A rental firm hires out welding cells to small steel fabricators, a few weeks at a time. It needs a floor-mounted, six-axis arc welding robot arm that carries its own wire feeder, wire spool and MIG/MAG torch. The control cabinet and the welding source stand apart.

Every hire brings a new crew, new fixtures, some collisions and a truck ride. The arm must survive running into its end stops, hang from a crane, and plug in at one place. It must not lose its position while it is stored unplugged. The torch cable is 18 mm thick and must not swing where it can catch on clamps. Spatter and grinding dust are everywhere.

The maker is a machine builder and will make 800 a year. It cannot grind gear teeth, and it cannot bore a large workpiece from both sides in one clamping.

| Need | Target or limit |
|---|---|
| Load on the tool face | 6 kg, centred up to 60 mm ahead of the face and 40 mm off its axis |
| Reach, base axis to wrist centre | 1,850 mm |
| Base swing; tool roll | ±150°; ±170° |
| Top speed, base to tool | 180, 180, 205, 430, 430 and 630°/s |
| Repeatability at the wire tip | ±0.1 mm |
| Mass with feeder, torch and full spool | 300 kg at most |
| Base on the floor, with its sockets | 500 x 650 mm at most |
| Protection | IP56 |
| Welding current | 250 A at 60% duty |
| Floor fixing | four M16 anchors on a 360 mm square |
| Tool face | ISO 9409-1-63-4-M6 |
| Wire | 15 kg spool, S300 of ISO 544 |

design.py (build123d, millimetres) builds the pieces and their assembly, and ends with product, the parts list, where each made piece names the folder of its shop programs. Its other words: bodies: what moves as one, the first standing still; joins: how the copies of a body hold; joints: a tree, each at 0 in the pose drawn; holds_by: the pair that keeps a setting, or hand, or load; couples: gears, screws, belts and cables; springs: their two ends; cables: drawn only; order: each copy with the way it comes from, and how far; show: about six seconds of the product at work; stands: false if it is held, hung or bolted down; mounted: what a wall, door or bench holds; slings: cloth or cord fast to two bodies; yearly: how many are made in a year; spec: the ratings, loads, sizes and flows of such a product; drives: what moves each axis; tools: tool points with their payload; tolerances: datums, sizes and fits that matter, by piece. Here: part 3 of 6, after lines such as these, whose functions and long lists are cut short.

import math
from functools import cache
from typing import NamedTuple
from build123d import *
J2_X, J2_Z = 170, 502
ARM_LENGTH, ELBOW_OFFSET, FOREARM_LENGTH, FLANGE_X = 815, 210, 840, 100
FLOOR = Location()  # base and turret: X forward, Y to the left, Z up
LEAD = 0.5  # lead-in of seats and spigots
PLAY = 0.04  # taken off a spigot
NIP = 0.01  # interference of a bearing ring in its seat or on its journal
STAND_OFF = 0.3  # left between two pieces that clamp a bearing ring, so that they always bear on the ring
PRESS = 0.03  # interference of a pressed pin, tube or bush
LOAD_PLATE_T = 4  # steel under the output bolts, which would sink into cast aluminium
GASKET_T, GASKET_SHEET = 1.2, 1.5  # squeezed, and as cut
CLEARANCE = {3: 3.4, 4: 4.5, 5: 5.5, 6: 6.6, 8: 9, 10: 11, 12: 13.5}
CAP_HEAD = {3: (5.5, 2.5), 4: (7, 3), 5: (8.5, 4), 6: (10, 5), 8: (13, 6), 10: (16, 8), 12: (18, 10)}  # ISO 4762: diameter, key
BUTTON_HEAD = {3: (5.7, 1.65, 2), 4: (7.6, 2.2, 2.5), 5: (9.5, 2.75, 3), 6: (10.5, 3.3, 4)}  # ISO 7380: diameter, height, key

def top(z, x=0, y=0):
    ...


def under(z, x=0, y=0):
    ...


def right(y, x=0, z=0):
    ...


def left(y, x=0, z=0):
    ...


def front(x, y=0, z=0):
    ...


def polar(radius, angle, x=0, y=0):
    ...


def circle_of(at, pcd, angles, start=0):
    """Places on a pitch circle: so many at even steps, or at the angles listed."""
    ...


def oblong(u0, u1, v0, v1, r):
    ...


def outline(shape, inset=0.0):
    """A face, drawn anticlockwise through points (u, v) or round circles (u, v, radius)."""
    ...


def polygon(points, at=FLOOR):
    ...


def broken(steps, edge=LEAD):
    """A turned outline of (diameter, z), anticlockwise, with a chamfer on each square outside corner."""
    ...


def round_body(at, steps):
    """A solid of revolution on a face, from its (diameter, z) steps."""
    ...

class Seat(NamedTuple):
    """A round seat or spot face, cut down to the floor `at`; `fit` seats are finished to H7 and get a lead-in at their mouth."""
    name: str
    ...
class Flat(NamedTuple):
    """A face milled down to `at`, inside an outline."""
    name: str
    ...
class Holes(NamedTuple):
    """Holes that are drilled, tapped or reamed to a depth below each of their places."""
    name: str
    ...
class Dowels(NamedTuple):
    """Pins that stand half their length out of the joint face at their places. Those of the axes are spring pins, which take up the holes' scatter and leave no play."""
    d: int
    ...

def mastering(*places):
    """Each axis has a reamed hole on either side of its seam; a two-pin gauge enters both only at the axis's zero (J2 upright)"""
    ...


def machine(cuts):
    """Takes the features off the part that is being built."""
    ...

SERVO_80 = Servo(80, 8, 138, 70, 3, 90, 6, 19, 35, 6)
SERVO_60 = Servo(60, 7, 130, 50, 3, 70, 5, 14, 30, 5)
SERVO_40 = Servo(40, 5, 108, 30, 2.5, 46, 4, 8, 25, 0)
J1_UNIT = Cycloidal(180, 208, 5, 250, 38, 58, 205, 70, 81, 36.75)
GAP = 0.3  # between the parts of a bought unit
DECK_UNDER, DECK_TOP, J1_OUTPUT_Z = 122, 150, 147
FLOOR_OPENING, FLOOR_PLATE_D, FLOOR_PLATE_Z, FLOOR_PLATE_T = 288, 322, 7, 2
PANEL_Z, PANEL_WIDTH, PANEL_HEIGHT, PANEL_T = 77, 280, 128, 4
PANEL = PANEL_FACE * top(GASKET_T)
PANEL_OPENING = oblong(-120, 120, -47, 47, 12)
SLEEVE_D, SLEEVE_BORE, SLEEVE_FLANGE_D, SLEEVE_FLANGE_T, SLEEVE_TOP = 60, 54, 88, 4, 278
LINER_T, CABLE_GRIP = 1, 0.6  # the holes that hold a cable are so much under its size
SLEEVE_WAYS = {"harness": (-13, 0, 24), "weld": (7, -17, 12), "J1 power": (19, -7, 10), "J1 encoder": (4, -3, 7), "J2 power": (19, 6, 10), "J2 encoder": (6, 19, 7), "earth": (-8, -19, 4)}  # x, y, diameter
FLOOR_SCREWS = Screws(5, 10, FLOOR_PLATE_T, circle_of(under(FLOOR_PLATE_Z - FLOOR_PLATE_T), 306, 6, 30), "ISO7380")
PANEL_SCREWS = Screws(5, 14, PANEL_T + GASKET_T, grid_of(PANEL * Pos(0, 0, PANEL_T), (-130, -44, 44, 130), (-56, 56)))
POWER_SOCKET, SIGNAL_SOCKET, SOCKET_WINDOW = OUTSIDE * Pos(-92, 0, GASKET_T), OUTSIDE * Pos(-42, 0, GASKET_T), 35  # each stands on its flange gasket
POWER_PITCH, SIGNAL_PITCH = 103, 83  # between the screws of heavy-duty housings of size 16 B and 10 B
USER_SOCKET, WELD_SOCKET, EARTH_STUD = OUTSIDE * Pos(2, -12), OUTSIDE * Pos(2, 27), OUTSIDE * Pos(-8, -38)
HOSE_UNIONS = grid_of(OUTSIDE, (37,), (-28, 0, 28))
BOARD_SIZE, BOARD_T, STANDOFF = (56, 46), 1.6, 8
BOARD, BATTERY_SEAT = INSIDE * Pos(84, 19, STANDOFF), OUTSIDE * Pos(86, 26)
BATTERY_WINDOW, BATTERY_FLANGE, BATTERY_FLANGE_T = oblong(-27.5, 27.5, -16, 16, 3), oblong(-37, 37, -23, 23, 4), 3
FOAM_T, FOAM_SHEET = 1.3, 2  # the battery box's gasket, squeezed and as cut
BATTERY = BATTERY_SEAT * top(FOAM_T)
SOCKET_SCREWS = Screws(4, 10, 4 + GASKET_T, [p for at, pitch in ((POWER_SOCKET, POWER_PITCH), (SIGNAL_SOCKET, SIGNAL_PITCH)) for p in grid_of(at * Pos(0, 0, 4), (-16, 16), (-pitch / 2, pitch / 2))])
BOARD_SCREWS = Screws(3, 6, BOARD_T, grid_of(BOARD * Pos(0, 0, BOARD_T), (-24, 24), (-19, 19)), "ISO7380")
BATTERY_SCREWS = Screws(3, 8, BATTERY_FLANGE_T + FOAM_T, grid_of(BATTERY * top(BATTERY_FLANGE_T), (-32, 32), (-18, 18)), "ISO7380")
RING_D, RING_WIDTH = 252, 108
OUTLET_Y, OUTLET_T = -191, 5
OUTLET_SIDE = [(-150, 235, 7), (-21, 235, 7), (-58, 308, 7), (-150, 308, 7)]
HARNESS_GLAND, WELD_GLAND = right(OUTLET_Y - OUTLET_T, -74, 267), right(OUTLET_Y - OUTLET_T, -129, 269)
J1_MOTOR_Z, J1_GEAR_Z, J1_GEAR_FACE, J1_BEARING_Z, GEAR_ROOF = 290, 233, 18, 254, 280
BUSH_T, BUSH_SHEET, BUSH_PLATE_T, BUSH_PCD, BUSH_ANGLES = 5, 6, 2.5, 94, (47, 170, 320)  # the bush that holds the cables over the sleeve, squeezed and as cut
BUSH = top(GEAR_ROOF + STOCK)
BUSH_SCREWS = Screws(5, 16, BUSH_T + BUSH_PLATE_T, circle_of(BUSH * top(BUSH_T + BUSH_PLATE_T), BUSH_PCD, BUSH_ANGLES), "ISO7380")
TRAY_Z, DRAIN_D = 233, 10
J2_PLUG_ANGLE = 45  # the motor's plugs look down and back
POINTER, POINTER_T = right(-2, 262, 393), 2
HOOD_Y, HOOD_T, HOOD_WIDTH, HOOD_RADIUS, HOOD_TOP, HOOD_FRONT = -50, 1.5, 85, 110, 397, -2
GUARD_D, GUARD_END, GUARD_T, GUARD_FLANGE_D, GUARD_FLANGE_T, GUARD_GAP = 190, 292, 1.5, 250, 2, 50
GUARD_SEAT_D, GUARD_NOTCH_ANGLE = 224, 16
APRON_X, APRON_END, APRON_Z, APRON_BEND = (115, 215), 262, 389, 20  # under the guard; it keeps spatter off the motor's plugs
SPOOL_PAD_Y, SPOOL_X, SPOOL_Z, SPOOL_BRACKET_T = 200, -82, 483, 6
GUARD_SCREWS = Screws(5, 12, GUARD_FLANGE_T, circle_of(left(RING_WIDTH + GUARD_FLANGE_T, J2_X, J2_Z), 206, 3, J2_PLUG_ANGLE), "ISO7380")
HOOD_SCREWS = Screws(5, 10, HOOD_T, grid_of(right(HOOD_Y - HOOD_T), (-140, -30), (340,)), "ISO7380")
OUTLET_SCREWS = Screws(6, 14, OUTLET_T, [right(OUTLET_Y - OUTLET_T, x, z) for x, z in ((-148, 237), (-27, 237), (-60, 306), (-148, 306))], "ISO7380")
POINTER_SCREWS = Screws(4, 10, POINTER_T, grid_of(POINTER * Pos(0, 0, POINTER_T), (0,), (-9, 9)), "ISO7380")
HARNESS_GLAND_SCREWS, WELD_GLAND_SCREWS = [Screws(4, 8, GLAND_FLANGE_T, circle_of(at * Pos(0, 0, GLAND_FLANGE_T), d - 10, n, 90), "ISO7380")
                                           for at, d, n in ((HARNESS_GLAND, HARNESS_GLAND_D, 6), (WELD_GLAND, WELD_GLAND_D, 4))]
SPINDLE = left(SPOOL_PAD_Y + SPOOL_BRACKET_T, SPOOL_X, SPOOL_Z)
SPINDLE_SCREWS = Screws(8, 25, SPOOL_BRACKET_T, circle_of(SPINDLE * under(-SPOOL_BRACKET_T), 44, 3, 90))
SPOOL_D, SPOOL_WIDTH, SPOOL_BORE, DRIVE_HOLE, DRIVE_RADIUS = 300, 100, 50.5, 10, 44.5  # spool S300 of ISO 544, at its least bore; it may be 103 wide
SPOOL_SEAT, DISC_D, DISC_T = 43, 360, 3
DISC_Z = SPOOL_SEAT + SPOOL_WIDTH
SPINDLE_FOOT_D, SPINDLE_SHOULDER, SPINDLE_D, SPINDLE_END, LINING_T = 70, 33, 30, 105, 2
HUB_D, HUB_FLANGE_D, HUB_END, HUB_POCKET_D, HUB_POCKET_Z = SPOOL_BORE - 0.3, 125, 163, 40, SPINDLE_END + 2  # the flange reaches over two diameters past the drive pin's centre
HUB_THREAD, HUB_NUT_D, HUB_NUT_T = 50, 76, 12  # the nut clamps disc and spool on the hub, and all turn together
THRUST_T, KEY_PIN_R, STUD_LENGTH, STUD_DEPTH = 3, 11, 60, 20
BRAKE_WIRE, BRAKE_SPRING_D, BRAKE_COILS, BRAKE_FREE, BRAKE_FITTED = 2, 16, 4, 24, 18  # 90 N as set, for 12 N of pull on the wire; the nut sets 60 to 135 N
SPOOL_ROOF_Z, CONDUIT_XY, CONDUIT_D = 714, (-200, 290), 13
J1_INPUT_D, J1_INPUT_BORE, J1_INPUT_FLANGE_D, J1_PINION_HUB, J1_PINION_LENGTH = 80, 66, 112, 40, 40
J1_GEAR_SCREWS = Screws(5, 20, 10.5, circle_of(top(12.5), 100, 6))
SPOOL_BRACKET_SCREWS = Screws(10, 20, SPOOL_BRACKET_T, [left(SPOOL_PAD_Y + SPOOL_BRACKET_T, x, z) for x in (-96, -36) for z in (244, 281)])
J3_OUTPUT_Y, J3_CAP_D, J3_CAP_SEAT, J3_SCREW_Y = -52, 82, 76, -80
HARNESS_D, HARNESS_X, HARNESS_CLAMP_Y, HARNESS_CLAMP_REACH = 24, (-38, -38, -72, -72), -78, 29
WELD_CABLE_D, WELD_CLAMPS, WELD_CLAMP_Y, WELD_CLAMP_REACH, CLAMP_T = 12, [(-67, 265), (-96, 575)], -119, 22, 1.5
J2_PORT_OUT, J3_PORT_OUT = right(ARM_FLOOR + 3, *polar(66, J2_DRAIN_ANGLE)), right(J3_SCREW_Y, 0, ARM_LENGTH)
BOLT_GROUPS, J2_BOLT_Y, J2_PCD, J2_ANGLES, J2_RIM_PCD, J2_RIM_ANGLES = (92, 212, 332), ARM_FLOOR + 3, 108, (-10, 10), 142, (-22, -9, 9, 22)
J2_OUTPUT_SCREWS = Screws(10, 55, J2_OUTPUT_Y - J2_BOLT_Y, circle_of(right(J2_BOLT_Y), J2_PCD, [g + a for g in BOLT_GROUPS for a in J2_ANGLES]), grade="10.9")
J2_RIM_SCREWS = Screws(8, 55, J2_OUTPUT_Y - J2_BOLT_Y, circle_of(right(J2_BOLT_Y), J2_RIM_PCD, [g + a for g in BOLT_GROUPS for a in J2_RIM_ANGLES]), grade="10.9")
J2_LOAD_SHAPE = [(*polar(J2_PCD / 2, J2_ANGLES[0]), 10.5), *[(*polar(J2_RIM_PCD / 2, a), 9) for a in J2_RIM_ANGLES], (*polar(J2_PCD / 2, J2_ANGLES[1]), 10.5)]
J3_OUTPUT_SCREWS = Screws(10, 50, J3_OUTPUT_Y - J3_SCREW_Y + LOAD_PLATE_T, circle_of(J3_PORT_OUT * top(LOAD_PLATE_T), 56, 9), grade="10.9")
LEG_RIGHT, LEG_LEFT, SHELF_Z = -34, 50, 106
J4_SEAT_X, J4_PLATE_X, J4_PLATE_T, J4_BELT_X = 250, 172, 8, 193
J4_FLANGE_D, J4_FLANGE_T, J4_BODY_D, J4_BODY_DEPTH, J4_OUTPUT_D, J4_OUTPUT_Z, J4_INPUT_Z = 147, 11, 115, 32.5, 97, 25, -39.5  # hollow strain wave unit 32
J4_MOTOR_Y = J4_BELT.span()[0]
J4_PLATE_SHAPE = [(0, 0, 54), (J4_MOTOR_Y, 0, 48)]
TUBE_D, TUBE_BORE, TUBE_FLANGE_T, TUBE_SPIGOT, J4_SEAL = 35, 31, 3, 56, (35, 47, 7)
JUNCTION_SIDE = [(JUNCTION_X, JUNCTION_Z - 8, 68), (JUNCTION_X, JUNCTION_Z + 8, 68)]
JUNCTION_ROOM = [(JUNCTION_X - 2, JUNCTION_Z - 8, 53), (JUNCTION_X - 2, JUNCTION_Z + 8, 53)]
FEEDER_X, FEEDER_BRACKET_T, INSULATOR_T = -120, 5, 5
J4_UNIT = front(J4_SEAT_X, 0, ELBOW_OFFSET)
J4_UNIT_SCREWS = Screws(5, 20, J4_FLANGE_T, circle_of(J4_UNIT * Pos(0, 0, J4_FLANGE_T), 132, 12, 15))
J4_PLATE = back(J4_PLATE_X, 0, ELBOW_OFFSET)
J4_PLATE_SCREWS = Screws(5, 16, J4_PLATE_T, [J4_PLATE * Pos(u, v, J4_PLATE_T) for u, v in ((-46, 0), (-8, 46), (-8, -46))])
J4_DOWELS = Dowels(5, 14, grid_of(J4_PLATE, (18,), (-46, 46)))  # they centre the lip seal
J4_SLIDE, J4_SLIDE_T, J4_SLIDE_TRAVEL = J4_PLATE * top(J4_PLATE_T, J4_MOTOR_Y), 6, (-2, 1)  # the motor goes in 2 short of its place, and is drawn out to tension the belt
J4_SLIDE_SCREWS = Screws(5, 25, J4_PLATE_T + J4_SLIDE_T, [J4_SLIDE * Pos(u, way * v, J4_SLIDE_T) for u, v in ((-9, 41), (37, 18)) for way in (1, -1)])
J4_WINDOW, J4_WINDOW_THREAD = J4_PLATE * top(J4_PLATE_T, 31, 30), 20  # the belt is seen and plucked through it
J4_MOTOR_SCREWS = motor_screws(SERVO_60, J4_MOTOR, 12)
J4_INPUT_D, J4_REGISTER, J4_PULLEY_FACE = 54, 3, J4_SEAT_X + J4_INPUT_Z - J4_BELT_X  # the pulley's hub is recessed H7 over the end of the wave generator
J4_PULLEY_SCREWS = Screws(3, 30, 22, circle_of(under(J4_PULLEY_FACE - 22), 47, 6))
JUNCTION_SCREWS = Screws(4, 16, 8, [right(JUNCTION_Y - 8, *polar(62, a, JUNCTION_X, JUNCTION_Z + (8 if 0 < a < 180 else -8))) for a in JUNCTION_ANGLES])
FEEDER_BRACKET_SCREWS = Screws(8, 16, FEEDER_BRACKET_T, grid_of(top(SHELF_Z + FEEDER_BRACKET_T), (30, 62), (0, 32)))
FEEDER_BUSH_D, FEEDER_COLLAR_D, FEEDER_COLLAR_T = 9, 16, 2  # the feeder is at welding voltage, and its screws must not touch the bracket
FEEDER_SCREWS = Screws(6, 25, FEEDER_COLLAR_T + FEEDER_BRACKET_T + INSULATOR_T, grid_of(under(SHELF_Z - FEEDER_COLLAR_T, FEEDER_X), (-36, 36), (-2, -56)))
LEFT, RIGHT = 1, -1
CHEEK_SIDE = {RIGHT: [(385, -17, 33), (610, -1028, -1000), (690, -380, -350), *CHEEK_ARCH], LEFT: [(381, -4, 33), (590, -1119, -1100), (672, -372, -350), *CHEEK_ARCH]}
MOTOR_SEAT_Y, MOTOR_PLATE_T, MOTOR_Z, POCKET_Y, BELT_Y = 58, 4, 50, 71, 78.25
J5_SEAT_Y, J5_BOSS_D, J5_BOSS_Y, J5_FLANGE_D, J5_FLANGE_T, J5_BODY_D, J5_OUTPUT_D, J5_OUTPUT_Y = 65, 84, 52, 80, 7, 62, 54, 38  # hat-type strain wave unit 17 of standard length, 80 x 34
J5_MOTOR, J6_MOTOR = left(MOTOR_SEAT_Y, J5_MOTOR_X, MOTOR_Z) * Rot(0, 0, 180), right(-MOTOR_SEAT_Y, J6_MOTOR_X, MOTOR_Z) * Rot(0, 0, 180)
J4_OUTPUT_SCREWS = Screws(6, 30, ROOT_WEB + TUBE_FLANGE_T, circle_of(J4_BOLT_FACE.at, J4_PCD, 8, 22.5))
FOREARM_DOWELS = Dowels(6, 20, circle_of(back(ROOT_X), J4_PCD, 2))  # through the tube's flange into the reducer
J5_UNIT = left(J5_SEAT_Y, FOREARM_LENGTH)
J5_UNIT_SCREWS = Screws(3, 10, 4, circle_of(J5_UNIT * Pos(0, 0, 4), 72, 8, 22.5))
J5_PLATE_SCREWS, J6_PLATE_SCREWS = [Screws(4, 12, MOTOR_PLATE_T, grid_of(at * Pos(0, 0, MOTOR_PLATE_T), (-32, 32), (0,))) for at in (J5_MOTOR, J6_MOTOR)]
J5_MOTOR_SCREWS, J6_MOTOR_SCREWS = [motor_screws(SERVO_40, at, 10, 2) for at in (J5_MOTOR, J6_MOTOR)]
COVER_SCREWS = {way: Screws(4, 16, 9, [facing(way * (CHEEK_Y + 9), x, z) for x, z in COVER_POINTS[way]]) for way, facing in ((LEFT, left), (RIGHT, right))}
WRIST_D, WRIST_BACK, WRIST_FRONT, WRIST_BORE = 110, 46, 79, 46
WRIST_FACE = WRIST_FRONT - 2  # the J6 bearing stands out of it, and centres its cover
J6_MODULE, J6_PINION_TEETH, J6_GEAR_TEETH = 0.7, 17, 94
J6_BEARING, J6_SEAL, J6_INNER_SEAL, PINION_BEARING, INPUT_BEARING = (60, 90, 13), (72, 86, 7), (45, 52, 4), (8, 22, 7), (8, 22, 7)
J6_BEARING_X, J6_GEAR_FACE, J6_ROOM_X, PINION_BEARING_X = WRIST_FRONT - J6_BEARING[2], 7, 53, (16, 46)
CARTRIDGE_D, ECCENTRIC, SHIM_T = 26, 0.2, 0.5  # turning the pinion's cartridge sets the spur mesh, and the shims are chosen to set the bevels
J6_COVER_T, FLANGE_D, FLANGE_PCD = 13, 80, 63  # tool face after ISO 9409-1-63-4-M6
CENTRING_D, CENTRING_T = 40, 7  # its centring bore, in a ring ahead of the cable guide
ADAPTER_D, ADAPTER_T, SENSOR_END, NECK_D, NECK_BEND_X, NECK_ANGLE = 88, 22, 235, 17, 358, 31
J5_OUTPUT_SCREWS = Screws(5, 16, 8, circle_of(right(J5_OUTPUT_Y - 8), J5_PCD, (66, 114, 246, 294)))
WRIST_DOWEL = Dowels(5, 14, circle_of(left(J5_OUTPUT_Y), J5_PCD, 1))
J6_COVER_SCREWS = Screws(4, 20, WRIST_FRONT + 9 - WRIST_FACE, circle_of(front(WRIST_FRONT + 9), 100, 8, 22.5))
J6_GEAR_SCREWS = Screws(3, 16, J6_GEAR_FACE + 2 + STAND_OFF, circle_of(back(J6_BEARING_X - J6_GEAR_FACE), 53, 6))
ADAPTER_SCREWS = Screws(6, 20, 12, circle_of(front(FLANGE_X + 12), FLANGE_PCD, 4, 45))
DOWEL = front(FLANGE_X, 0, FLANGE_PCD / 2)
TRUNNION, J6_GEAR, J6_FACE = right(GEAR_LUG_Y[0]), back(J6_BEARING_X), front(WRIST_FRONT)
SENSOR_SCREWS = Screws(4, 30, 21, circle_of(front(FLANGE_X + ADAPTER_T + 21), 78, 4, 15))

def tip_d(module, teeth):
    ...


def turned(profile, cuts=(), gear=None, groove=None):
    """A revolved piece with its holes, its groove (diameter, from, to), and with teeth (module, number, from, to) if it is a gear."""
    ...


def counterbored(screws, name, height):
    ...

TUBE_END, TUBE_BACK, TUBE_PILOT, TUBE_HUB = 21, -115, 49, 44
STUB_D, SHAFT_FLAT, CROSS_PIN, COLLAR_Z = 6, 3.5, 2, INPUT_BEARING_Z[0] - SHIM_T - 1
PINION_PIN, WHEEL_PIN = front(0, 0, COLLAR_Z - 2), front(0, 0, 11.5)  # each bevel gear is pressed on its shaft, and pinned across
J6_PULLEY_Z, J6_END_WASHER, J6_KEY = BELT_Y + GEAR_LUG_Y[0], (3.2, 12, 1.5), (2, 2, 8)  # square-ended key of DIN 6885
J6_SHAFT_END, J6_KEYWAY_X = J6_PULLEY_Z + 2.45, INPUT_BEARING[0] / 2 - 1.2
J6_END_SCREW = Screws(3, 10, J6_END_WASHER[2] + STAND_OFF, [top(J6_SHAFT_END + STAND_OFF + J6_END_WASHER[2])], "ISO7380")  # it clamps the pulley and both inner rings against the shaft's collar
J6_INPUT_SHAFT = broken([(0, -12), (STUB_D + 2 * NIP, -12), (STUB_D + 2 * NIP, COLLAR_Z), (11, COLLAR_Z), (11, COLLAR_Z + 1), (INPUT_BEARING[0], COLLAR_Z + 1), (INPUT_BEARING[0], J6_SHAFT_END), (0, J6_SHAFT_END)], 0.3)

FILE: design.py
J6_INPUT_CUTS = [Flat("keyway", front(J6_KEYWAY_X, 0, J6_SHAFT_END), [(0, -J6_KEY[2] - STAND_OFF, J6_KEY[0] / 2), (0, 2, J6_KEY[0] / 2)], 1.5), J6_END_SCREW.tapped("end thread"),
                 Holes("pin hole", [PINION_PIN * top(STUB_D / 2 + 0.1)], CROSS_PIN, STUB_D + 0.5)]
J6_PULLEY_CUTS = [Seat("washer recess", top(J6_SHAFT_END + STAND_OFF - J6_PULLEY_Z), J6_END_WASHER[1] + 1, 4)]


def make_j6_input_shaft():
    return turned(J6_INPUT_SHAFT, J6_INPUT_CUTS)


J6_PINION_TEETH_CUT = (J6_MODULE, J6_PINION_TEETH, J6_BEARING_X - J6_GEAR_FACE - 1.5, J6_BEARING_X - 0.7)
J6_PINION_SHAFT = broken([(0, 6), (PINION_BEARING[0] + NIP, 6), (PINION_BEARING[0] + NIP, J6_ROOM_X), (10, J6_ROOM_X), (10, J6_PINION_TEETH_CUT[2]), (tip_d(J6_MODULE, J6_PINION_TEETH), J6_PINION_TEETH_CUT[2]),
                          (tip_d(J6_MODULE, J6_PINION_TEETH), J6_PINION_TEETH_CUT[3]), (0, J6_PINION_TEETH_CUT[3])], 0.3)
J6_PINION_CUTS = [Holes("pin hole", [WHEEL_PIN * top(PINION_BEARING[0] / 2 + 0.1)], CROSS_PIN, PINION_BEARING[0] + 0.5)]


def make_j6_pinion_shaft():
    return turned(J6_PINION_SHAFT, J6_PINION_CUTS, J6_PINION_TEETH_CUT)


CARTRIDGE_BLANK = broken([(18, PINION_BEARING_X[0]), (CARTRIDGE_D - NIP, PINION_BEARING_X[0]), (CARTRIDGE_D - NIP, J6_ROOM_X), (18, J6_ROOM_X)], 0.2)
SHIM_X = PINION_BEARING_X[0] + PINION_BEARING[2], PINION_BEARING_X[1] - SHIM_T
CARTRIDGE_CUTS = [*[Seat("bearing seat", facing(x, 0, -ECCENTRIC), PINION_BEARING[1], PINION_BEARING[2] + SHIM_T, True) for facing, x in ((under, SHIM_X[0] + SHIM_T), (top, SHIM_X[1]))],
                  Flat("slot to turn it by", top(J6_ROOM_X - 1.5), oblong(-17, 17, -2, 2, 1.5), 2)]


def make_j6_pinion_cartridge():  # it is set on a master gear before the flange goes in, and locked with retaining compound
    return turned(CARTRIDGE_BLANK, CARTRIDGE_CUTS)


CABLE_GUIDE = broken([(WRIST_BORE - 5, WRIST_BACK), (WRIST_BORE + 2 * PRESS, WRIST_BACK), (WRIST_BORE + 2 * PRESS, J6_ROOM_X), (50, J6_ROOM_X), (50, J6_ROOM_X + 2), (J6_INNER_SEAL[0], J6_ROOM_X + 2),
                      (J6_INNER_SEAL[0], FLANGE_X - CENTRING_T - LEAD), (WRIST_BORE - 5, FLANGE_X - CENTRING_T - LEAD)], 0.8)  # its collar is shut in behind the ring gear, and the flange's inner lip seal runs on its end


def make_wrist_cable_guide():
    return turned(CABLE_GUIDE)


J6_GEAR_TEETH_CUT = (J6_MODULE, J6_GEAR_TEETH, 0, J6_GEAR_FACE)
J6_GEAR_BLANK = broken([(WRIST_BORE, -2), (J6_BEARING[0] - NIP, -2), (J6_BEARING[0] - NIP, 0), (tip_d(J6_MODULE, J6_GEAR_TEETH), 0), (tip_d(J6_MODULE, J6_GEAR_TEETH), J6_GEAR_FACE), (WRIST_BORE, J6_GEAR_FACE)], 0.3)
J6_GEAR_CUTS = [J6_GEAR_SCREWS.seen_from(J6_GEAR).cleared("screw holes")]


def make_j6_ring_gear():
    return turned(J6_GEAR_BLANK, J6_GEAR_CUTS, J6_GEAR_TEETH_CUT)


FLANGE_FACE = FLANGE_X - WRIST_FRONT
JOURNAL_END, INNER_SEAL_FACE = 2 + STAND_OFF - J6_BEARING[2], FLANGE_FACE - CENTRING_T - STAND_OFF
INNER_SEAL_Z = INNER_SEAL_FACE - J6_INNER_SEAL[2]
TOOL_FLANGE = broken([(WRIST_BORE, JOURNAL_END), (J6_BEARING[0] + NIP, JOURNAL_END), (J6_BEARING[0] + NIP, 0), (68, 0), (68, 2), (J6_SEAL[0], 2), (J6_SEAL[0], J6_COVER_T + 1),
                      (FLANGE_D - PLAY, J6_COVER_T + 1), (FLANGE_D - PLAY, FLANGE_FACE), (J6_INNER_SEAL[1], FLANGE_FACE), (J6_INNER_SEAL[1], INNER_SEAL_Z), (WRIST_BORE, INNER_SEAL_Z)])
TOOL_FLANGE_CUTS = [ADAPTER_SCREWS.seen_from(J6_FACE).tapped("tool screws"), Holes("dowel hole", [J6_FACE.inverse() * DOWEL], 6, 6, "ream"), J6_GEAR_SCREWS.seen_from(J6_FACE).tapped("ring gear")]


def make_tool_flange():
    return turned(TOOL_FLANGE, TOOL_FLANGE_CUTS)


def make_flange_ring():  # its bore is finished to H7 once it is pressed in, flush with the tool face
    return turned(broken(ring(CENTRING_D, J6_INNER_SEAL[1] + PRESS, 0, CENTRING_T)))


J6_SEAL_Z, J6_COVER_RIM = 4, WRIST_FACE + STAND_OFF - WRIST_FRONT
J6_COVER = broken([(80, 0), (J6_BEARING[1], 0), (J6_BEARING[1], J6_COVER_RIM), (WRIST_D, J6_COVER_RIM), (WRIST_D, J6_COVER_T), (J6_SEAL[1], J6_COVER_T), (J6_SEAL[1], J6_SEAL_Z), (80, J6_SEAL_Z)], 0.4)
J6_COVER_CUTS = counterbored(J6_COVER_SCREWS.seen_from(J6_FACE), "screw seats", 5)


def make_j6_bearing_cover():  # it clamps the bearing's outer ring; sealant, which is not drawn, fills the seam at its rim
    return turned(J6_COVER, J6_COVER_CUTS)


ADAPTER = broken([(WRIST_BORE, 0), (FLANGE_D, 0), (FLANGE_D, -4), (ADAPTER_D, -4), (ADAPTER_D, ADAPTER_T), (WRIST_BORE, ADAPTER_T)], 0.8)
ADAPTER_CUTS = [*counterbored(ADAPTER_SCREWS.seen_from(front(FLANGE_X)), "screw seats", 11), SENSOR_SCREWS.seen_from(front(FLANGE_X)).tapped("shock sensor"),
                Holes("dowel hole", [front(FLANGE_X).inverse() * DOWEL * under(0)], 6.1, 8), mastering(front(FLANGE_X).inverse() * top(ADAPTER_D / 2 + 0.5, FLANGE_X + 12))]


def make_torch_adapter():
    return turned(ADAPTER, ADAPTER_CUTS)


SPOOL_SPINDLE = broken([(0, 0), (SPINDLE_FOOT_D, 0), (SPINDLE_FOOT_D, SPINDLE_SHOULDER), (SPINDLE_D - 0.2, SPINDLE_SHOULDER), (SPINDLE_D - 0.2, SPINDLE_END), (0, SPINDLE_END)], 1)
KEY_PIN = Dowels(4, 16, [top(SPINDLE_END, KEY_PIN_R)])
SPINDLE_CUTS = [SPINDLE_SCREWS.seen_from(SPINDLE).tapped("bracket screws"), Holes("stud thread", [top(SPINDLE_END)], 10, STUD_DEPTH + 3, "tap"), KEY_PIN.seats("key pin")]


def make_spool_spindle():
    return turned(SPOOL_SPINDLE, SPINDLE_CUTS)


HUB_Z, DRIVE_PIN = SPINDLE_SHOULDER + LINING_T, (8, 24)
HUB_RELIEF = (HUB_THREAD - 2.4, DISC_Z - 3.5, DISC_Z)  # diameter, from, to
SPOOL_HUB = broken([(SPINDLE_D, HUB_Z), (HUB_FLANGE_D, HUB_Z), (HUB_FLANGE_D, SPOOL_SEAT), (HUB_D, SPOOL_SEAT), (HUB_D, DISC_Z - 2), (HUB_THREAD, DISC_Z - 1), (HUB_THREAD, HUB_END - 1.2), (HUB_THREAD - 2.4, HUB_END),
                    (HUB_POCKET_D, HUB_END), (HUB_POCKET_D, HUB_POCKET_Z), (SPINDLE_D, HUB_POCKET_Z)])
HUB_CUTS = [Holes("drive pin", [under(HUB_Z, DRIVE_RADIUS)], DRIVE_PIN[0] - 0.1, SPOOL_SEAT - HUB_Z + 0.5)]


def make_spool_hub():  # its pin turns it with the spool, and the spring in its pocket presses it on the brake lining
    return turned(SPOOL_HUB, HUB_CUTS, groove=HUB_RELIEF)


def make_spool_brake_spring():
    return turned(ring(BRAKE_SPRING_D - 2 * BRAKE_WIRE, BRAKE_SPRING_D, 0, BRAKE_FITTED))


# ================================================================ sheet pieces, each drawn flat with Z from 0 to its thickness
class Fold(NamedTuple):
    """One bend or roll toward +Z, which begins at y = `at` and spans x = `start` to `end`."""
    at: float
    start: float
    end: float
    angle: float
    radius: float
    t: float

    def k(self):
        return 0.38 if self.radius <= self.t else 0.43 if self.radius <= 3 * self.t else 0.5

    def allowance(self):
        return math.radians(self.angle) * (self.radius + self.k() * self.t)


def pierced(blank, *holes):
    """A flat with its holes, given as (points, diameter) or as faces."""
    with BuildSketch() as flat:
        add(blank)
        for hole in holes:
            if isinstance(hole, Face):
                add(hole, mode=Mode.SUBTRACT)
            else:
                with Locations(hole[0]):
                    Circle(hole[1] / 2, mode=Mode.SUBTRACT)
    return flat.sketch.face()


def through(screws, at):
    return screws.points(at), CLEARANCE[screws.d]


def place_on(at, *places):
    return [(p.position.X, p.position.Y) for p in (at.inverse() * place for place in places)]


def plate(flat, t, cuts=()):
    with BuildPart() as piece:
        extrude(flat, t, dir=(0, 0, 1))
        machine(cuts)
    return piece.part


def folded(flat, fold):
    hinge = Axis((0, fold.at, fold.radius + fold.t), (1, 0, 0))
    with BuildPart() as piece:
        revolve(polygon([(fold.start, 0), (fold.end, 0), (fold.end, fold.t), (fold.start, fold.t)], right(fold.at)), hinge, fold.angle)
        if flat.bounding_box().min.Y < fold.at - 1:
            add(plate(flat.split(Plane.XZ.offset(-fold.at)), fold.t))
        if flat.bounding_box().max.Y > fold.at + fold.allowance() + 1:
            flange = plate(flat.split(Plane.XZ.offset(-fold.at - fold.allowance()), Keep.BOTTOM), fold.t)
            add(flange.moved(Pos(0, -fold.allowance())).rotate(hinge, fold.angle))
    return piece.part


def rounded(points, *radii):
    """A polygon, its corners rounded by the radii given in their order."""
    with BuildSketch() as blank:
        Polygon(*points, align=None)
        for point, radius in zip(points, radii):
            if radius:
                fillet(blank.vertices().sort_by_distance((*point, 0))[0], radius)
    return blank.sketch.face()


FLOOR_PLATE = under(FLOOR_PLATE_Z)


def floor_plate_flat():
    return pierced(outline([(0, 0, FLOOR_PLATE_D / 2)]), through(FLOOR_SCREWS, FLOOR_PLATE), ([(0, 0)], DRAIN_D))


def make_floor_plate():
    return plate(floor_plate_flat(), FLOOR_PLATE_T)


BUSH_SHAPE = [circle for a in BUSH_ANGLES for circle in ((*polar(BUSH_PCD / 2, a), 7), (0, 0, 40))][:-1]


def cable_bush_flat():
    return pierced(outline(BUSH_SHAPE), through(BUSH_SCREWS, BUSH), *[([(x, y)], d - CABLE_GRIP) for x, y, d in SLEEVE_WAYS.values()])


def make_j1_cable_bush():  # it turns with the turret, holds the cables clear of the sleeve's rim and shuts its mouth; the slits that let them in are left out
    return plate(cable_bush_flat(), BUSH_SHEET)


def bush_plate_flat():
    return pierced(outline(BUSH_SHAPE), through(BUSH_SCREWS, BUSH), ([(0, 0)], SLEEVE_BORE + 2))


def make_j1_bush_plate():
    return plate(bush_plate_flat(), BUSH_PLATE_T)


def j2_load_plate_flat():
    return pierced(outline(J2_LOAD_SHAPE), ([polar(J2_PCD / 2, a) for a in J2_ANGLES], CLEARANCE[J2_OUTPUT_SCREWS.d]), ([polar(J2_RIM_PCD / 2, a) for a in J2_RIM_ANGLES], CLEARANCE[J2_RIM_SCREWS.d]))


def make_j2_load_plate():  # sunk in the arm's hub
    return plate(j2_load_plate_flat(), LOAD_PLATE_T)


def j3_load_ring_flat():
    return pierced(outline([(0, 0, J3_CAP_SEAT / 2 - 0.5)]), through(J3_OUTPUT_SCREWS, J3_PORT_OUT), ([(0, 0)], 20))


def make_j3_load_ring():
    return plate(j3_load_ring_flat(), LOAD_PLATE_T)


PANEL_OUTLINE = oblong(-PANEL_WIDTH / 2, PANEL_WIDTH / 2, -PANEL_HEIGHT / 2, PANEL_HEIGHT / 2, 6)


def panel_gasket_flat():
    return pierced(outline(PANEL_OUTLINE), outline(PANEL_OPENING), through(PANEL_SCREWS, PANEL))


def make_panel_gasket():
    return plate(panel_gasket_flat(), GASKET_SHEET)


STANDOFFS = [at * Pos(0, 0, -STANDOFF) for at in BOARD_SCREWS.mouths()]
PANEL_CUTS = [Holes("socket screws", SOCKET_SCREWS.mouths(), 4, PANEL_T + 1.5, "tap"), Holes("board and battery", STANDOFFS + BATTERY_SCREWS.mouths(), 3, PANEL_T + 1, "tap"),
              Holes("earth screw", [EARTH_STUD], 6, PANEL_T + 2, "tap")]


def socket_window(pitch):
    return outline(oblong(-SOCKET_WINDOW / 2, SOCKET_WINDOW / 2, 5.5 - pitch / 2, pitch / 2 - 5.5, 3))


def connector_panel_flat():
    windows = [socket_window(pitch).moved(at * top(-PANEL_T - GASKET_T)) for at, pitch in ((POWER_SOCKET, POWER_PITCH), (SIGNAL_SOCKET, SIGNAL_PITCH))]
    return pierced(outline(PANEL_OUTLINE), through(PANEL_SCREWS, PANEL), outline(BATTERY_WINDOW).moved(BATTERY_SEAT * top(-PANEL_T)),
                   (place_on(FLOOR, USER_SOCKET, WELD_SOCKET), 24.4), (place_on(FLOOR, *HOSE_UNIONS), 14.4), *windows)


def make_connector_panel():  # sockets and unions seal on its outer face, and the screws go in with thread sealant
    return plate(connector_panel_flat(), PANEL_T, PANEL_CUTS)


def battery_gasket_flat():
    return pierced(outline(BATTERY_FLANGE), outline(BATTERY_WINDOW), through(BATTERY_SCREWS, BATTERY))


def make_battery_gasket():  # closed-cell EPDM, soft enough for the box's plastic flange
    return plate(battery_gasket_flat(), FOAM_SHEET)


def make_battery_board():
    return plate(pierced(outline(oblong(-BOARD_SIZE[0] / 2, BOARD_SIZE[0] / 2, -BOARD_SIZE[1] / 2, BOARD_SIZE[1] / 2, 2)), (BOARD_SCREWS.points(BOARD), 3.2)), BOARD_T)


OUTLET = right(OUTLET_Y)

OUTLET_CUTS = [Holes("gland screws", [at for screws in (HARNESS_GLAND_SCREWS, WELD_GLAND_SCREWS) for at in screws.seen_from(OUTLET).mouths()], 4, OUTLET_T + 1.5, "tap")]


def outlet_plate_flat():
    return pierced(outline([(x, z, r + 1) for x, z, r in OUTLET_SIDE]), through(OUTLET_SCREWS, OUTLET), (place_on(OUTLET, HARNESS_GLAND), HARNESS_D + 6), (place_on(OUTLET, WELD_GLAND), WELD_CABLE_D + 6))


def make_outlet_plate():
    return plate(outlet_plate_flat(), OUTLET_T, OUTLET_CUTS)


def pointer_flat():
    return pierced(rounded([(-8, -16), (7, -16), (22, 0), (7, 16), (-8, 16)], 2, 2, 1, 2, 2), through(POINTER_SCREWS, POINTER))


def make_zero_pointer():
    return plate(pointer_flat(), POINTER_T)


HOOD_ARC_X, HOOD_SWEEP = -86, 70
HOOD_SIDE, HOOD_ROOF = right(HOOD_Y), Plane((HOOD_ARC_X, HOOD_Y, HOOD_TOP), (0, -1, 0), (0, 0, -1)).location
HOOD_ROLL = Fold(0, -HOOD_WIDTH, 0, HOOD_SWEEP, HOOD_RADIUS - HOOD_T, HOOD_T)


def hood_side_flat():
    heel, brow, crown = [polar(HOOD_RADIUS, 90 + a, HOOD_ARC_X, HOOD_TOP - HOOD_RADIUS) for a in (HOOD_SWEEP, HOOD_SWEEP / 2, 0)]
    with BuildSketch() as blank:
        with BuildLine():
            Polyline(heel, (HOOD_FRONT, heel[1]), (HOOD_FRONT, HOOD_TOP), crown)
            ThreePointArc(crown, brow, heel)
        make_face()
    return pierced(blank.sketch.face(), through(HOOD_SCREWS, HOOD_SIDE))


def make_hood_side():
    return plate(hood_side_flat(), HOOD_T)


def hood_roof_flat():
    return polygon([(-HOOD_WIDTH, HOOD_ARC_X - HOOD_FRONT), (0, HOOD_ARC_X - HOOD_FRONT), (0, HOOD_ROLL.allowance()), (-HOOD_WIDTH, HOOD_ROLL.allowance())])


def make_hood_roof():
    return folded(hood_roof_flat(), HOOD_ROLL)


GUARD = left(RING_WIDTH, J2_X, J2_Z) * Rot(0, 0, J2_PLUG_ANGLE)  # Y looks to the gap for the motor's plugs
GUARD_LENGTH = GUARD_END - GUARD_T - RING_WIDTH - GUARD_FLANGE_T
GUARD_ROLL = Fold(0, 0, GUARD_LENGTH, 360 - GUARD_GAP, GUARD_D / 2 - GUARD_T, GUARD_T)
GUARD_SHELL = GUARD * Rot(0, 0, 90 + GUARD_GAP / 2) * Plane((GUARD_D / 2, 0, GUARD_FLANGE_T), (0, 0, 1), (-1, 0, 0)).location


def guard_shell_flat():
    return polygon([(0, 0), (GUARD_LENGTH, 0), (GUARD_LENGTH, GUARD_ROLL.allowance()), (0, GUARD_ROLL.allowance())])


def make_guard_shell():
    return folded(guard_shell_flat(), GUARD_ROLL)


def guard_end_flat():
    return outline([(0, 0, GUARD_D / 2)])


def make_guard_end():
    return plate(guard_end_flat(), GUARD_T)


def guard_flange_flat():
    gap = polygon([(0, 0), polar(GUARD_D, 90 - GUARD_GAP / 2), polar(GUARD_D, 90 + GUARD_GAP / 2)])
    notch = outline(oblong(GUARD_SEAT_D / 2, GUARD_FLANGE_D, -9, 9, 3)).rotate(Axis.Z, -J2_PLUG_ANGLE - GUARD_NOTCH_ANGLE)
    return pierced(outline([(0, 0, GUARD_FLANGE_D / 2)]), ([(0, 0)], GUARD_D - 8), gap, notch, through(GUARD_SCREWS, GUARD))


def make_guard_flange():
    return plate(guard_flange_flat(), GUARD_FLANGE_T)


APRON = Plane((0, RING_WIDTH + GUARD_FLANGE_T, APRON_Z), (0, -1, 0), (0, 0, 1)).location
APRON_ROLL = Fold(APRON_X[1] - APRON_BEND, RING_WIDTH + GUARD_FLANGE_T - APRON_END, 0, 90, APRON_BEND - GUARD_T, GUARD_T)


def guard_apron_flat():
    at, far, near, *_ = APRON_ROLL
    seam = J2_Z - math.sqrt((GUARD_D / 2) ** 2 - (APRON_X[1] - GUARD_T - J2_X) ** 2)  # where it meets the shell
    hem = at + APRON_ROLL.allowance() + seam - APRON_Z - APRON_BEND
    return rounded([(far, APRON_X[0]), (near, APRON_X[0]), (near, hem), (far, hem)], 10)


def make_guard_apron():
    return folded(guard_apron_flat(), APRON_ROLL)


SPOOL_BRACKET = Plane((0, SPOOL_PAD_Y, 0), (-1, 0, 0), (0, 1, 0)).location
SPOOL_BEND = 16  # outside radius
SPOOL_FOLD = Fold(SPOOL_ROOF_Z - SPOOL_BEND, 55, 222, 90, SPOOL_BEND - SPOOL_BRACKET_T, SPOOL_BRACKET_T)


def spool_bracket_flat():
    _, near, far, *_ = SPOOL_FOLD
    roof = lambda y: SPOOL_FOLD.at + SPOOL_FOLD.allowance() + y - SPOOL_PAD_Y - SPOOL_BEND
    blank = rounded([(20, 229), (112, 229), (135, SPOOL_Z), (far, SPOOL_FOLD.at - 30), (far, roof(330)), (near + 28, roof(330)), (near, roof(230)), (near, SPOOL_FOLD.at - 12), (20, 600)], 12, 12, 200, 30, 10, 4, 30, 20, 60)
    return pierced(blank, through(SPOOL_BRACKET_SCREWS, SPOOL_BRACKET), through(SPINDLE_SCREWS, SPOOL_BRACKET), ([(-CONDUIT_XY[0], roof(CONDUIT_XY[1]))], 16.5))


def make_spool_bracket():
    return folded(spool_bracket_flat(), SPOOL_FOLD)


def spool_disc_flat():
    return pierced(outline([(0, 0, DISC_D / 2)]), ([(0, 0)], SPOOL_BORE))


def make_spool_disc():
    return plate(spool_disc_flat(), DISC_T)


def thrust_washer_flat():
    return pierced(outline([(0, 0, HUB_POCKET_D / 2 - 0.5)]), ([(0, 0)], 10.5), ([(KEY_PIN_R, 0)], KEY_PIN.d + 0.4))


def make_spool_thrust_washer():  # the key pin keeps it from turning, so the hub can't undo the brake's nut
    return plate(thrust_washer_flat(), THRUST_T)


FEEDER_BRACKET, INSULATOR = under(SHELF_Z + FEEDER_BRACKET_T), top(SHELF_Z + FEEDER_BRACKET_T, FEEDER_X)
FEEDER_FOLD = Fold(28, -185, -30, 90, 8, FEEDER_BRACKET_T)


def feeder_bracket_flat():
    at, rear, fore, *_ = FEEDER_FOLD
    hem = at + FEEDER_FOLD.allowance()
    blank = rounded([(rear, -68), (-70, -68), (-30, -44), (76, -44), (76, 14), (fore, 14), (fore, hem + 9), (-95, hem + 36), (rear, hem + 36)], 8, 10, 10, 8, 8, 6, 3, 10, 6)
    return pierced(blank, through(FEEDER_BRACKET_SCREWS, FEEDER_BRACKET), (FEEDER_SCREWS.points(FEEDER_BRACKET), FEEDER_BUSH_D + 0.4))


def make_feeder_bracket():
    return folded(feeder_bracket_flat(), FEEDER_FOLD)


def insulator_flat():
    return pierced(outline(oblong(-48, 48, -10, 68, 6)), through(FEEDER_SCREWS, INSULATOR))


def make_feeder_insulator():
    return plate(insulator_flat(), INSULATOR_T)


J4_PLATE_CUTS = [Seat("seal seat", top(J4_PLATE_T - J4_SEAL[2]), J4_SEAL[1], J4_SEAL[2], True), Holes("window", [J4_PLATE.inverse() * J4_WINDOW], J4_WINDOW_THREAD, J4_PLATE_T + 3, "tap"),
                 Holes("dowel holes", [J4_PLATE.inverse() * at * top(J4_PLATE_T) for at in J4_DOWELS.places], J4_DOWELS.d, J4_PLATE_T + 1, "ream"),
                 Holes("screw holes", [at * top(J4_PLATE_T) for screws in (J4_PLATE_SCREWS, J4_SLIDE_SCREWS) for at in screws.seen_from(J4_PLATE).mouths()], CLEARANCE[5], J4_PLATE_T + 0.5)]


def j4_motor_plate_flat():
    return pierced(outline(J4_PLATE_SHAPE), ([(0, 0)], TUBE_D + 5), outline([(J4_MOTOR_Y + u, 0, 28) for u in J4_SLIDE_TRAVEL]))  # the motor's pulley passes through


def make_j4_motor_plate():  # its faces are bedded in liquid sealant
    return plate(j4_motor_plate_flat(), J4_PLATE_T, J4_PLATE_CUTS)


J4_SLIDE_CUTS = [Holes("motor screws", J4_MOTOR_SCREWS.seen_from(J4_SLIDE).mouths(), J4_MOTOR_SCREWS.d, J4_SLIDE_T + 1.6, "tap")]


def j4_motor_slide_flat():
    slots = [outline([(x - u, y, CLEARANCE[5] / 2) for u in J4_SLIDE_TRAVEL]) for x, y in J4_SLIDE_SCREWS.points(J4_SLIDE)]
    return pierced(outline([(-27, -39, 8), (0, 0, 50), (-27, 39, 8)]), ([(0, 0)], SERVO_60.pilot + 0.2), *slots)


def make_j4_motor_slide():
    return plate(j4_motor_slide_flat(), J4_SLIDE_T, J4_SLIDE_CUTS)


MOTOR_PLATE_CUTS = [Holes("motor screws", J5_MOTOR_SCREWS.seen_from(J5_MOTOR).mouths(), 4, MOTOR_PLATE_T + 1.5, "tap")]


def wrist_motor_plate_flat():
    slots = [outline([(x - 1.5, y, CLEARANCE[4] / 2), (x + 1.5, y, CLEARANCE[4] / 2)]) for x, y in J5_PLATE_SCREWS.points(J5_MOTOR)]  # to tension the belt
    return pierced(outline(oblong(-39, 39, -23, 23, 6.5)), ([(0, 0)], SERVO_40.pilot + 0.2), *slots)


def make_wrist_motor_plate():
    return plate(wrist_motor_plate_flat(), MOTOR_PLATE_T, MOTOR_PLATE_CUTS)


def forearm_gasket_flat(way):
    points, _ = through(COVER_SCREWS[way], right(0))
    return pierced(outline(CHEEK_SIDE[way]), pierced(outline(CHEEK_SIDE[way], 4.5), (points, 11.5)), (points, CLEARANCE[4]))


def make_left_forearm_gasket():
    return plate(forearm_gasket_flat(LEFT), GASKET_SHEET)


def make_right_forearm_gasket():
    return plate(forearm_gasket_flat(RIGHT), GASKET_SHEET)


def junction_gasket_flat():
    return pierced(outline(JUNCTION_SIDE), outline(JUNCTION_ROOM), through(JUNCTION_SCREWS, right(0)))


def make_junction_gasket():
    return plate(junction_gasket_flat(), GASKET_SHEET)


# ================================================================ bought pieces, to their outside sizes
def hexagon(at, across, height):
    return Solid.extrude(polygon([polar(across / math.sqrt(3), a) for a in range(0, 360, 60)]), (0, 0, height)).moved(at)


def block(u0, u1, v0, v1, r, at, height):
    return Solid.extrude(outline(oblong(u0, u1, v0, v1, r)), (0, 0, height)).moved(at)


def ring(bore, outside, z0, z1):
    return [(bore, z0), (outside, z0), (outside, z1), (bore, z1)]


@cache
def screw_of(d, length, head):
    wide, high, key = (CAP_HEAD[d][0], d, CAP_HEAD[d][1]) if head == "ISO4762" else BUTTON_HEAD[d]
    crown = [(wide, 0.9 * high), (0.9 * wide, high)] if head == "ISO4762" else [(wide, 0.15 * high), (0.85 * wide, 0.55 * high), (0.62 * wide, 0.87 * high), (1.25 * key, high)]
    with BuildPart() as screw:
        add(round_body(FLOOR, [(d - 1, -length), (d, 0.5 - length), (d, 0), (wide, 0), *crown]))
        add(hexagon(under(high), key, 0.55 * high), mode=Mode.SUBTRACT)
    return screw.part


@cache
def make_set_screw(d, length):
    with BuildPart() as screw:
        add(round_body(FLOOR, [(d - 0.7, -length), (d, 0.35 - length), (d, 0)]))
        add(hexagon(under(0), round(d / 2, 1), 0.4 * length), mode=Mode.SUBTRACT)
    return screw.part


def make_o_ring(bore, cord):
    with BuildPart() as seal:
        Torus((bore + cord) / 2, cord / 2)
    return seal.part


def make_lip_seal(bore, outside, width):
    """The open side is up."""
    room = outside - bore
    return turned([(bore + 0.4 * room, 0), (outside - 0.6, 0), (outside, 0.7), (outside, width), (outside - 0.28 * room, width), (outside - 0.28 * room, 0.28 * width),
                   (bore + 0.52 * room, 0.28 * width), (bore + 0.4 * room, 0.95 * width), (bore, 0.72 * width)])


def bearing_rings(bore, outside, width):
    """Inner and outer ring; the outer carries the shields, and the rolling elements run between them."""
    step, race = bore + 0.325 * (outside - bore), bore + 0.55 * (outside - bore)
    inner = [(bore, 0), (step, 0), (step, 0.3 * width), (race, 0.3 * width), (race, 0.7 * width), (step, 0.7 * width), (step, width), (bore, width)]
    shield, a, b = outside - 0.3 * (outside - bore), 0.3 * width - 0.05, 0.7 * width + 0.05
    outer = [(step + 0.1, 0.3), (shield, 0.3), (shield, 0), (outside - 0.6, 0), (outside, 0.3), (outside, width - 0.3), (outside - 0.6, width), (shield, width), (shield, width - 0.3),
             (step + 0.1, width - 0.3), (step + 0.1, b), (race + 0.1, b), (race + 0.1, a), (step + 0.1, a)]
    return turned(inner), turned(outer)


def servo_core(servo, gap=0.0):
    """The rotor's stack, with its brake and encoder discs, inside the case."""
    shaft, stack, length = servo.shaft + 2 * gap, 0.45 * servo.flange + 2 * gap, servo.length
    steps = [(shaft, -0.94 * length - gap)]
    for z0, z1 in ((0.9, 0.89), (0.7, 0.67), (0.56, 0.16)):
        steps += [(shaft, -z0 * length - gap), (stack, -z0 * length - gap), (stack, gap - z1 * length), (shaft, gap - z1 * length)]
    return steps


def servo_sockets(servo):
    """Where the power and the encoder plug sit on the case; the two small sizes have one hybrid plug for both, the smallest on its tail."""
    if servo == SERVO_40:
        return [front(12, 0, -servo.length - 15)]
    return [front(servo.flange / 2 + {130: 44, 80: 22, 60: 12}[servo.flange], 0, -share * servo.length) for share in ((0.45, 0.82) if servo.flange >= 80 else (0.45,))]


def make_servo_case(servo):
    half, corner = servo.flange / 2, servo.pcd / 2 - CAP_HEAD[servo.screw][0] / 2 - 1.2
    cut = corner * math.sqrt(2) - half
    barrel = polygon([(x * a, y * b) for x, y, way in ((1, 1, 1), (-1, 1, -1), (-1, -1, 1), (1, -1, -1)) for a, b in [(half, cut), (cut, half)][::way]])
    with BuildPart() as case:
        add(block(-half, half, -half, half, 0.12 * servo.flange, under(0), servo.plate))
        extrude(barrel, 0.84 * servo.length, dir=(0, 0, -1))
        add(round_body(under(0), broken([(servo.pilot - PLAY, -servo.pilot_height), (servo.pilot - PLAY, 0), (0.86 * servo.flange, 0), (0.86 * servo.flange, servo.length - 3), (0.86 * servo.flange - 6, servo.length)])))
        for at in servo_sockets(servo):
            reach, wide = at.position.X - (half if at.position.Z > -servo.length else 0), min(0.17 * servo.flange, 20)
            add(block(-wide, wide, -wide, wide, 0.3 * wide, at * under(-0.2 * reach), reach + 2))
            if at.position.Z < -servo.length:
                add(round_body(FLOOR, [(1.8 * wide, at.position.Z), (1.8 * wide, 1 - servo.length)]))
            add(round_body(at * under(0), [(1.4 * wide, 0), (1.4 * wide, reach)]))
        if servo == SERVO_80:  # cooling flutes
            add([block(u - 3, u + 3, corner - 3, corner + 5, 1.5, Rot(0, 0, a) * under(-30), 0.84 * servo.length - 30) for a in range(45, 360, 90) for u in (-10, 0, 10)], mode=Mode.SUBTRACT)
        add(round_body(FLOOR, [*servo_core(servo, GAP / 3), (servo.shaft + 2 * GAP / 3, 10)]), mode=Mode.SUBTRACT)
        machine([Holes("flange holes", circle_of(FLOOR, servo.pcd, 4, 45), CLEARANCE[servo.screw], servo.plate)])
    return case.part


SHAFT_THREAD = 16  # depth of the M6 in the end of a keyed shaft


def make_servo_rotor(servo):
    """The key or the flat looks along X."""
    with BuildPart() as rotor:
        add(round_body(FLOOR, [*servo_core(servo), (servo.shaft, servo.shaft_length - LEAD), (servo.shaft - 2 * LEAD, servo.shaft_length)]))
        if servo.key:
            wide, z0, z1 = servo.key / 2 - 0.01, 0.2 * servo.shaft_length + servo.key / 2, servo.shaft_length - 2 - servo.key / 2
            extrude(outline([(0, z0, wide), (0, z1, wide)]).moved(front(servo.shaft / 2 - 2)), 4.5 if servo.key > 5 else 4)
            machine([Holes("end thread", [top(servo.shaft_length)], 6, SHAFT_THREAD, "tap")])
        else:
            add(block(-6, 6, 5, 30, 1, front(SHAFT_FLAT), 2), mode=Mode.SUBTRACT)
    return rotor.part


def carrier_steps(unit, gap=0.0):
    inside = unit.output + 2 * gap
    return [(inside, 0), (inside, unit.nose_z + 8 - gap), (inside + 10, unit.nose_z + 8 - gap), (inside + 10, unit.length - 14 + gap), (inside, unit.length - 14 + gap), (inside, unit.length)]


def o_ring_places(unit):
    """Bore and level of the O-rings, of 2 mm cord, in the output face and on the pilot of a cycloidal reducer."""
    return (unit.output - 7, 0.5), (unit.pilot - 3, unit.seat_z + 5)


def make_reducer_case(unit, screws):
    bore, z = o_ring_places(unit)[1]
    steps = [(unit.nose, unit.nose_z), (unit.nose, unit.flange_z), (unit.flange, unit.flange_z), (unit.flange, unit.seat_z), (unit.pilot - PLAY, unit.seat_z),
             (unit.pilot - PLAY, z - 1.35), (bore, z - 1.35), (bore, z + 1.35), (unit.pilot - PLAY, z + 1.35), (unit.pilot - PLAY, unit.length - LEAD), (unit.pilot - 1, unit.length)]
    return turned([(unit.output + 2 * GAP, unit.nose_z), *steps, *carrier_steps(unit, GAP)[:0:-1]], counterbored(screws, "bolt seats", 10) if screws.grip < unit.seat_z - unit.flange_z else [screws.cleared("bolt holes")])


def make_reducer_carrier(unit, dowel_holes, *screws):
    bore, _ = o_ring_places(unit)[0]
    face = [(unit.bore, 0), (bore, 0), (bore, 1.5), (bore + 5.2, 1.5), (bore + 5.2, 0), (unit.output - PLAY - 0.4, 0), (unit.output - PLAY, 0.2), (unit.output - PLAY, 4)]
    return turned([*face, *carrier_steps(unit)[1:], (unit.bore, unit.length)], [dowel_holes, *[each.tapped("output") for each in screws]])


def make_j1_input():
    end = J1_GEAR_Z + 2 - J1_OUTPUT_Z
    screws = J1_GEAR_SCREWS.seen_from(top(J1_OUTPUT_Z - J1_GEAR_Z))
    return turned([(J1_INPUT_BORE, 12), (J1_INPUT_D + 0.6, 12), (J1_INPUT_D + 0.6, J1_UNIT.length + GAP), (J1_INPUT_FLANGE_D - PLAY, J1_UNIT.length + GAP), (J1_INPUT_FLANGE_D - PLAY, end), (J1_INPUT_BORE, end)], [screws.tapped("centre gear")])


def make_input_gear(unit, servo, hub, motor_face, screws):
    """The sun gear that comes with a reducer, bored and keywayed for the motor's shaft."""
    floor, mouth = motor_face - servo.shaft_length, motor_face - servo.pilot_height - 2
    with BuildPart() as gear:
        add(turned([(11, 2), (unit.bore - 2 * GAP, 2), (unit.bore - 2 * GAP, floor - 2), (hub, floor - 2), (hub, mouth - 1), (hub - 1.5, mouth), (servo.shaft + 1, mouth), (servo.shaft + 0.02, mouth - LEAD),
                    (servo.shaft + 0.02, floor), (CLEARANCE[6], floor), (CLEARANCE[6], floor - screws.grip), (11, floor - screws.grip)]))
        with Locations(top(floor)):
            Box(servo.shaft / 2 + 2.8, servo.key, servo.shaft_length, align=(Align.MIN, Align.CENTER, Align.MIN), mode=Mode.SUBTRACT)
    return gear.part


def make_j4_wave_housing():
    return turned([(J4_INPUT_D + 2 * GAP, -J4_BODY_DEPTH), (J4_BODY_D - 1, -J4_BODY_DEPTH), (J4_BODY_D - PLAY, LEAD - J4_BODY_DEPTH), (J4_BODY_D - PLAY, 0), (J4_FLANGE_D, 0), (J4_FLANGE_D, J4_FLANGE_T), (116, J4_FLANGE_T), (116, 22),
                   (J4_OUTPUT_D + 2 * GAP, 22), (J4_OUTPUT_D + 2 * GAP, 14 + GAP), (106 + 2 * GAP, 14 + GAP), (106 + 2 * GAP, -10 - GAP), (80 + 2 * GAP, -10 - GAP), (80 + 2 * GAP, -24 - GAP), (J4_INPUT_D + 2 * GAP, -24 - GAP)],
                  [J4_UNIT_SCREWS.seen_from(J4_UNIT).cleared("bolt holes")])


def make_j4_wave_output():
    return turned([(TUBE_PILOT, -10), (106, -10), (106, 14), (J4_OUTPUT_D, 14), (J4_OUTPUT_D, J4_OUTPUT_Z), (TUBE_PILOT, J4_OUTPUT_Z)],
                  [J4_OUTPUT_SCREWS.seen_from(front(J4_SEAT_X)).tapped("output"), FOREARM_DOWELS.sockets(front(J4_SEAT_X))])


def make_j4_wave_generator():
    return turned([(TUBE_D + 1.5, J4_INPUT_Z), (J4_INPUT_D - 1, J4_INPUT_Z), (J4_INPUT_D - NIP, J4_INPUT_Z + LEAD), (J4_INPUT_D - NIP, -24), (80, -24), (80, -10 - GAP), (TUBE_PILOT - 2 * GAP, -10 - GAP), (TUBE_PILOT - 2 * GAP, 20), (TUBE_D + 1.5, 20)],
                  [J4_PULLEY_SCREWS.seen_from(top(J4_SEAT_X - J4_BELT_X)).tapped("pulley")])


def make_j5_wave_housing():
    low = J5_BOSS_Y - J5_SEAT_Y
    return turned([(50 + 2 * GAP, low), (J5_BODY_D - 1, low), (J5_BODY_D - PLAY, low + LEAD), (J5_BODY_D - PLAY, 0), (J5_FLANGE_D, 0), (J5_FLANGE_D, J5_FLANGE_T), (8 + GAP, J5_FLANGE_T), (8 + GAP, 3 + GAP),
                   (42 + 2 * GAP, 3 + GAP), (42 + 2 * GAP, GAP - 4), (56 + 2 * GAP, GAP - 4), (56 + 2 * GAP, -9 - GAP), (50 + 2 * GAP, -9 - GAP)], counterbored(J5_UNIT_SCREWS.seen_from(J5_UNIT), "bolt seats", 4))


def make_j5_wave_output():
    face, low = J5_OUTPUT_Y - J5_SEAT_Y, J5_BOSS_Y - J5_SEAT_Y - GAP
    return turned([(0, face), (J5_OUTPUT_D - 1, face), (J5_OUTPUT_D - PLAY, face + LEAD), (J5_OUTPUT_D - PLAY, low), (50, low), (50, -9), (56, -9), (56, -4), (0, -4)],
                  [J5_OUTPUT_SCREWS.seen_from(left(J5_SEAT_Y)).tapped("output"), WRIST_DOWEL.sockets(left(J5_SEAT_Y))])


def make_j5_wave_generator():
    return turned([(0, GAP - 4), (42, GAP - 4), (42, 3), (8, 3), (8, 18.5), (7, 19), (0, 19)], [Flat("flat", front(SHAFT_FLAT), oblong(-6, 6, 9, 30, 1), 1)])


KEYWAY_DEPTH = {2: 1, 5: 2.3}  # in a hub, by the key's width: DIN 6885


def make_pulley(belt, teeth, bore, hub=(0, 0), set_screw=None, key=0, cuts=(), flanged=True):
    """An HTD pulley about the middle of its belt, with a groove on X; its hub (diameter, z of its end) lies to either side."""
    tip, half = teeth * belt.pitch / math.pi - 0.254 * belt.pitch, belt.width / 2 + 0.45
    deep, wide = 0.43 * belt.pitch, 0.335 * belt.pitch
    groove = polygon([(tip / 2 + 1, wide), (tip / 2 - deep, 0.8 * wide), (tip / 2 - deep, -0.8 * wide), (tip / 2 + 1, -wide)], top(-half))
    with BuildPart() as pulley:
        Cylinder(tip / 2, 2 * half)
        add([Solid.extrude(groove.rotate(Axis.Z, 360 * k / teeth), (0, 0, 2 * half)) for k in range(teeth)], mode=Mode.SUBTRACT)
        if flanged:
            with Locations(top(half + 0.4), top(-half - 0.4)):
                Cylinder(tip / 2 + 0.6 * belt.pitch, 0.8)
        if hub[0]:
            add(round_body(FLOOR, sorted([(hub[0], hub[1]), (hub[0], math.copysign(half, hub[1]))], key=lambda step: step[1])))
        Cylinder(bore / 2, 100, mode=Mode.SUBTRACT)
        if key:
            Box(bore / 2 + KEYWAY_DEPTH[key], key, 100, align=(Align.MIN, Align.CENTER, Align.CENTER), mode=Mode.SUBTRACT)
        if set_screw:
            add(round_body(front(0, 0, set_screw.z), [(set_screw.d, 0), (set_screw.d, tip)]), mode=Mode.SUBTRACT)
        machine(cuts)
    return pulley.part


class SetScrew(NamedTuple):
    """Along X in a pulley, at the level z; its tip bears at x = `tip`."""
    d: int
    length: int
    tip: float
    z: float

    def at(self):
        return front(self.tip + self.length, 0, self.z)


J4_SET_SCREW, MOTOR_SET_SCREW, DRIVEN_SET_SCREW = SetScrew(5, 6, SERVO_60.shaft / 2 + 2, -14), SetScrew(3, 4, SHAFT_FLAT, -10), SetScrew(3, 4, SHAFT_FLAT, 0)
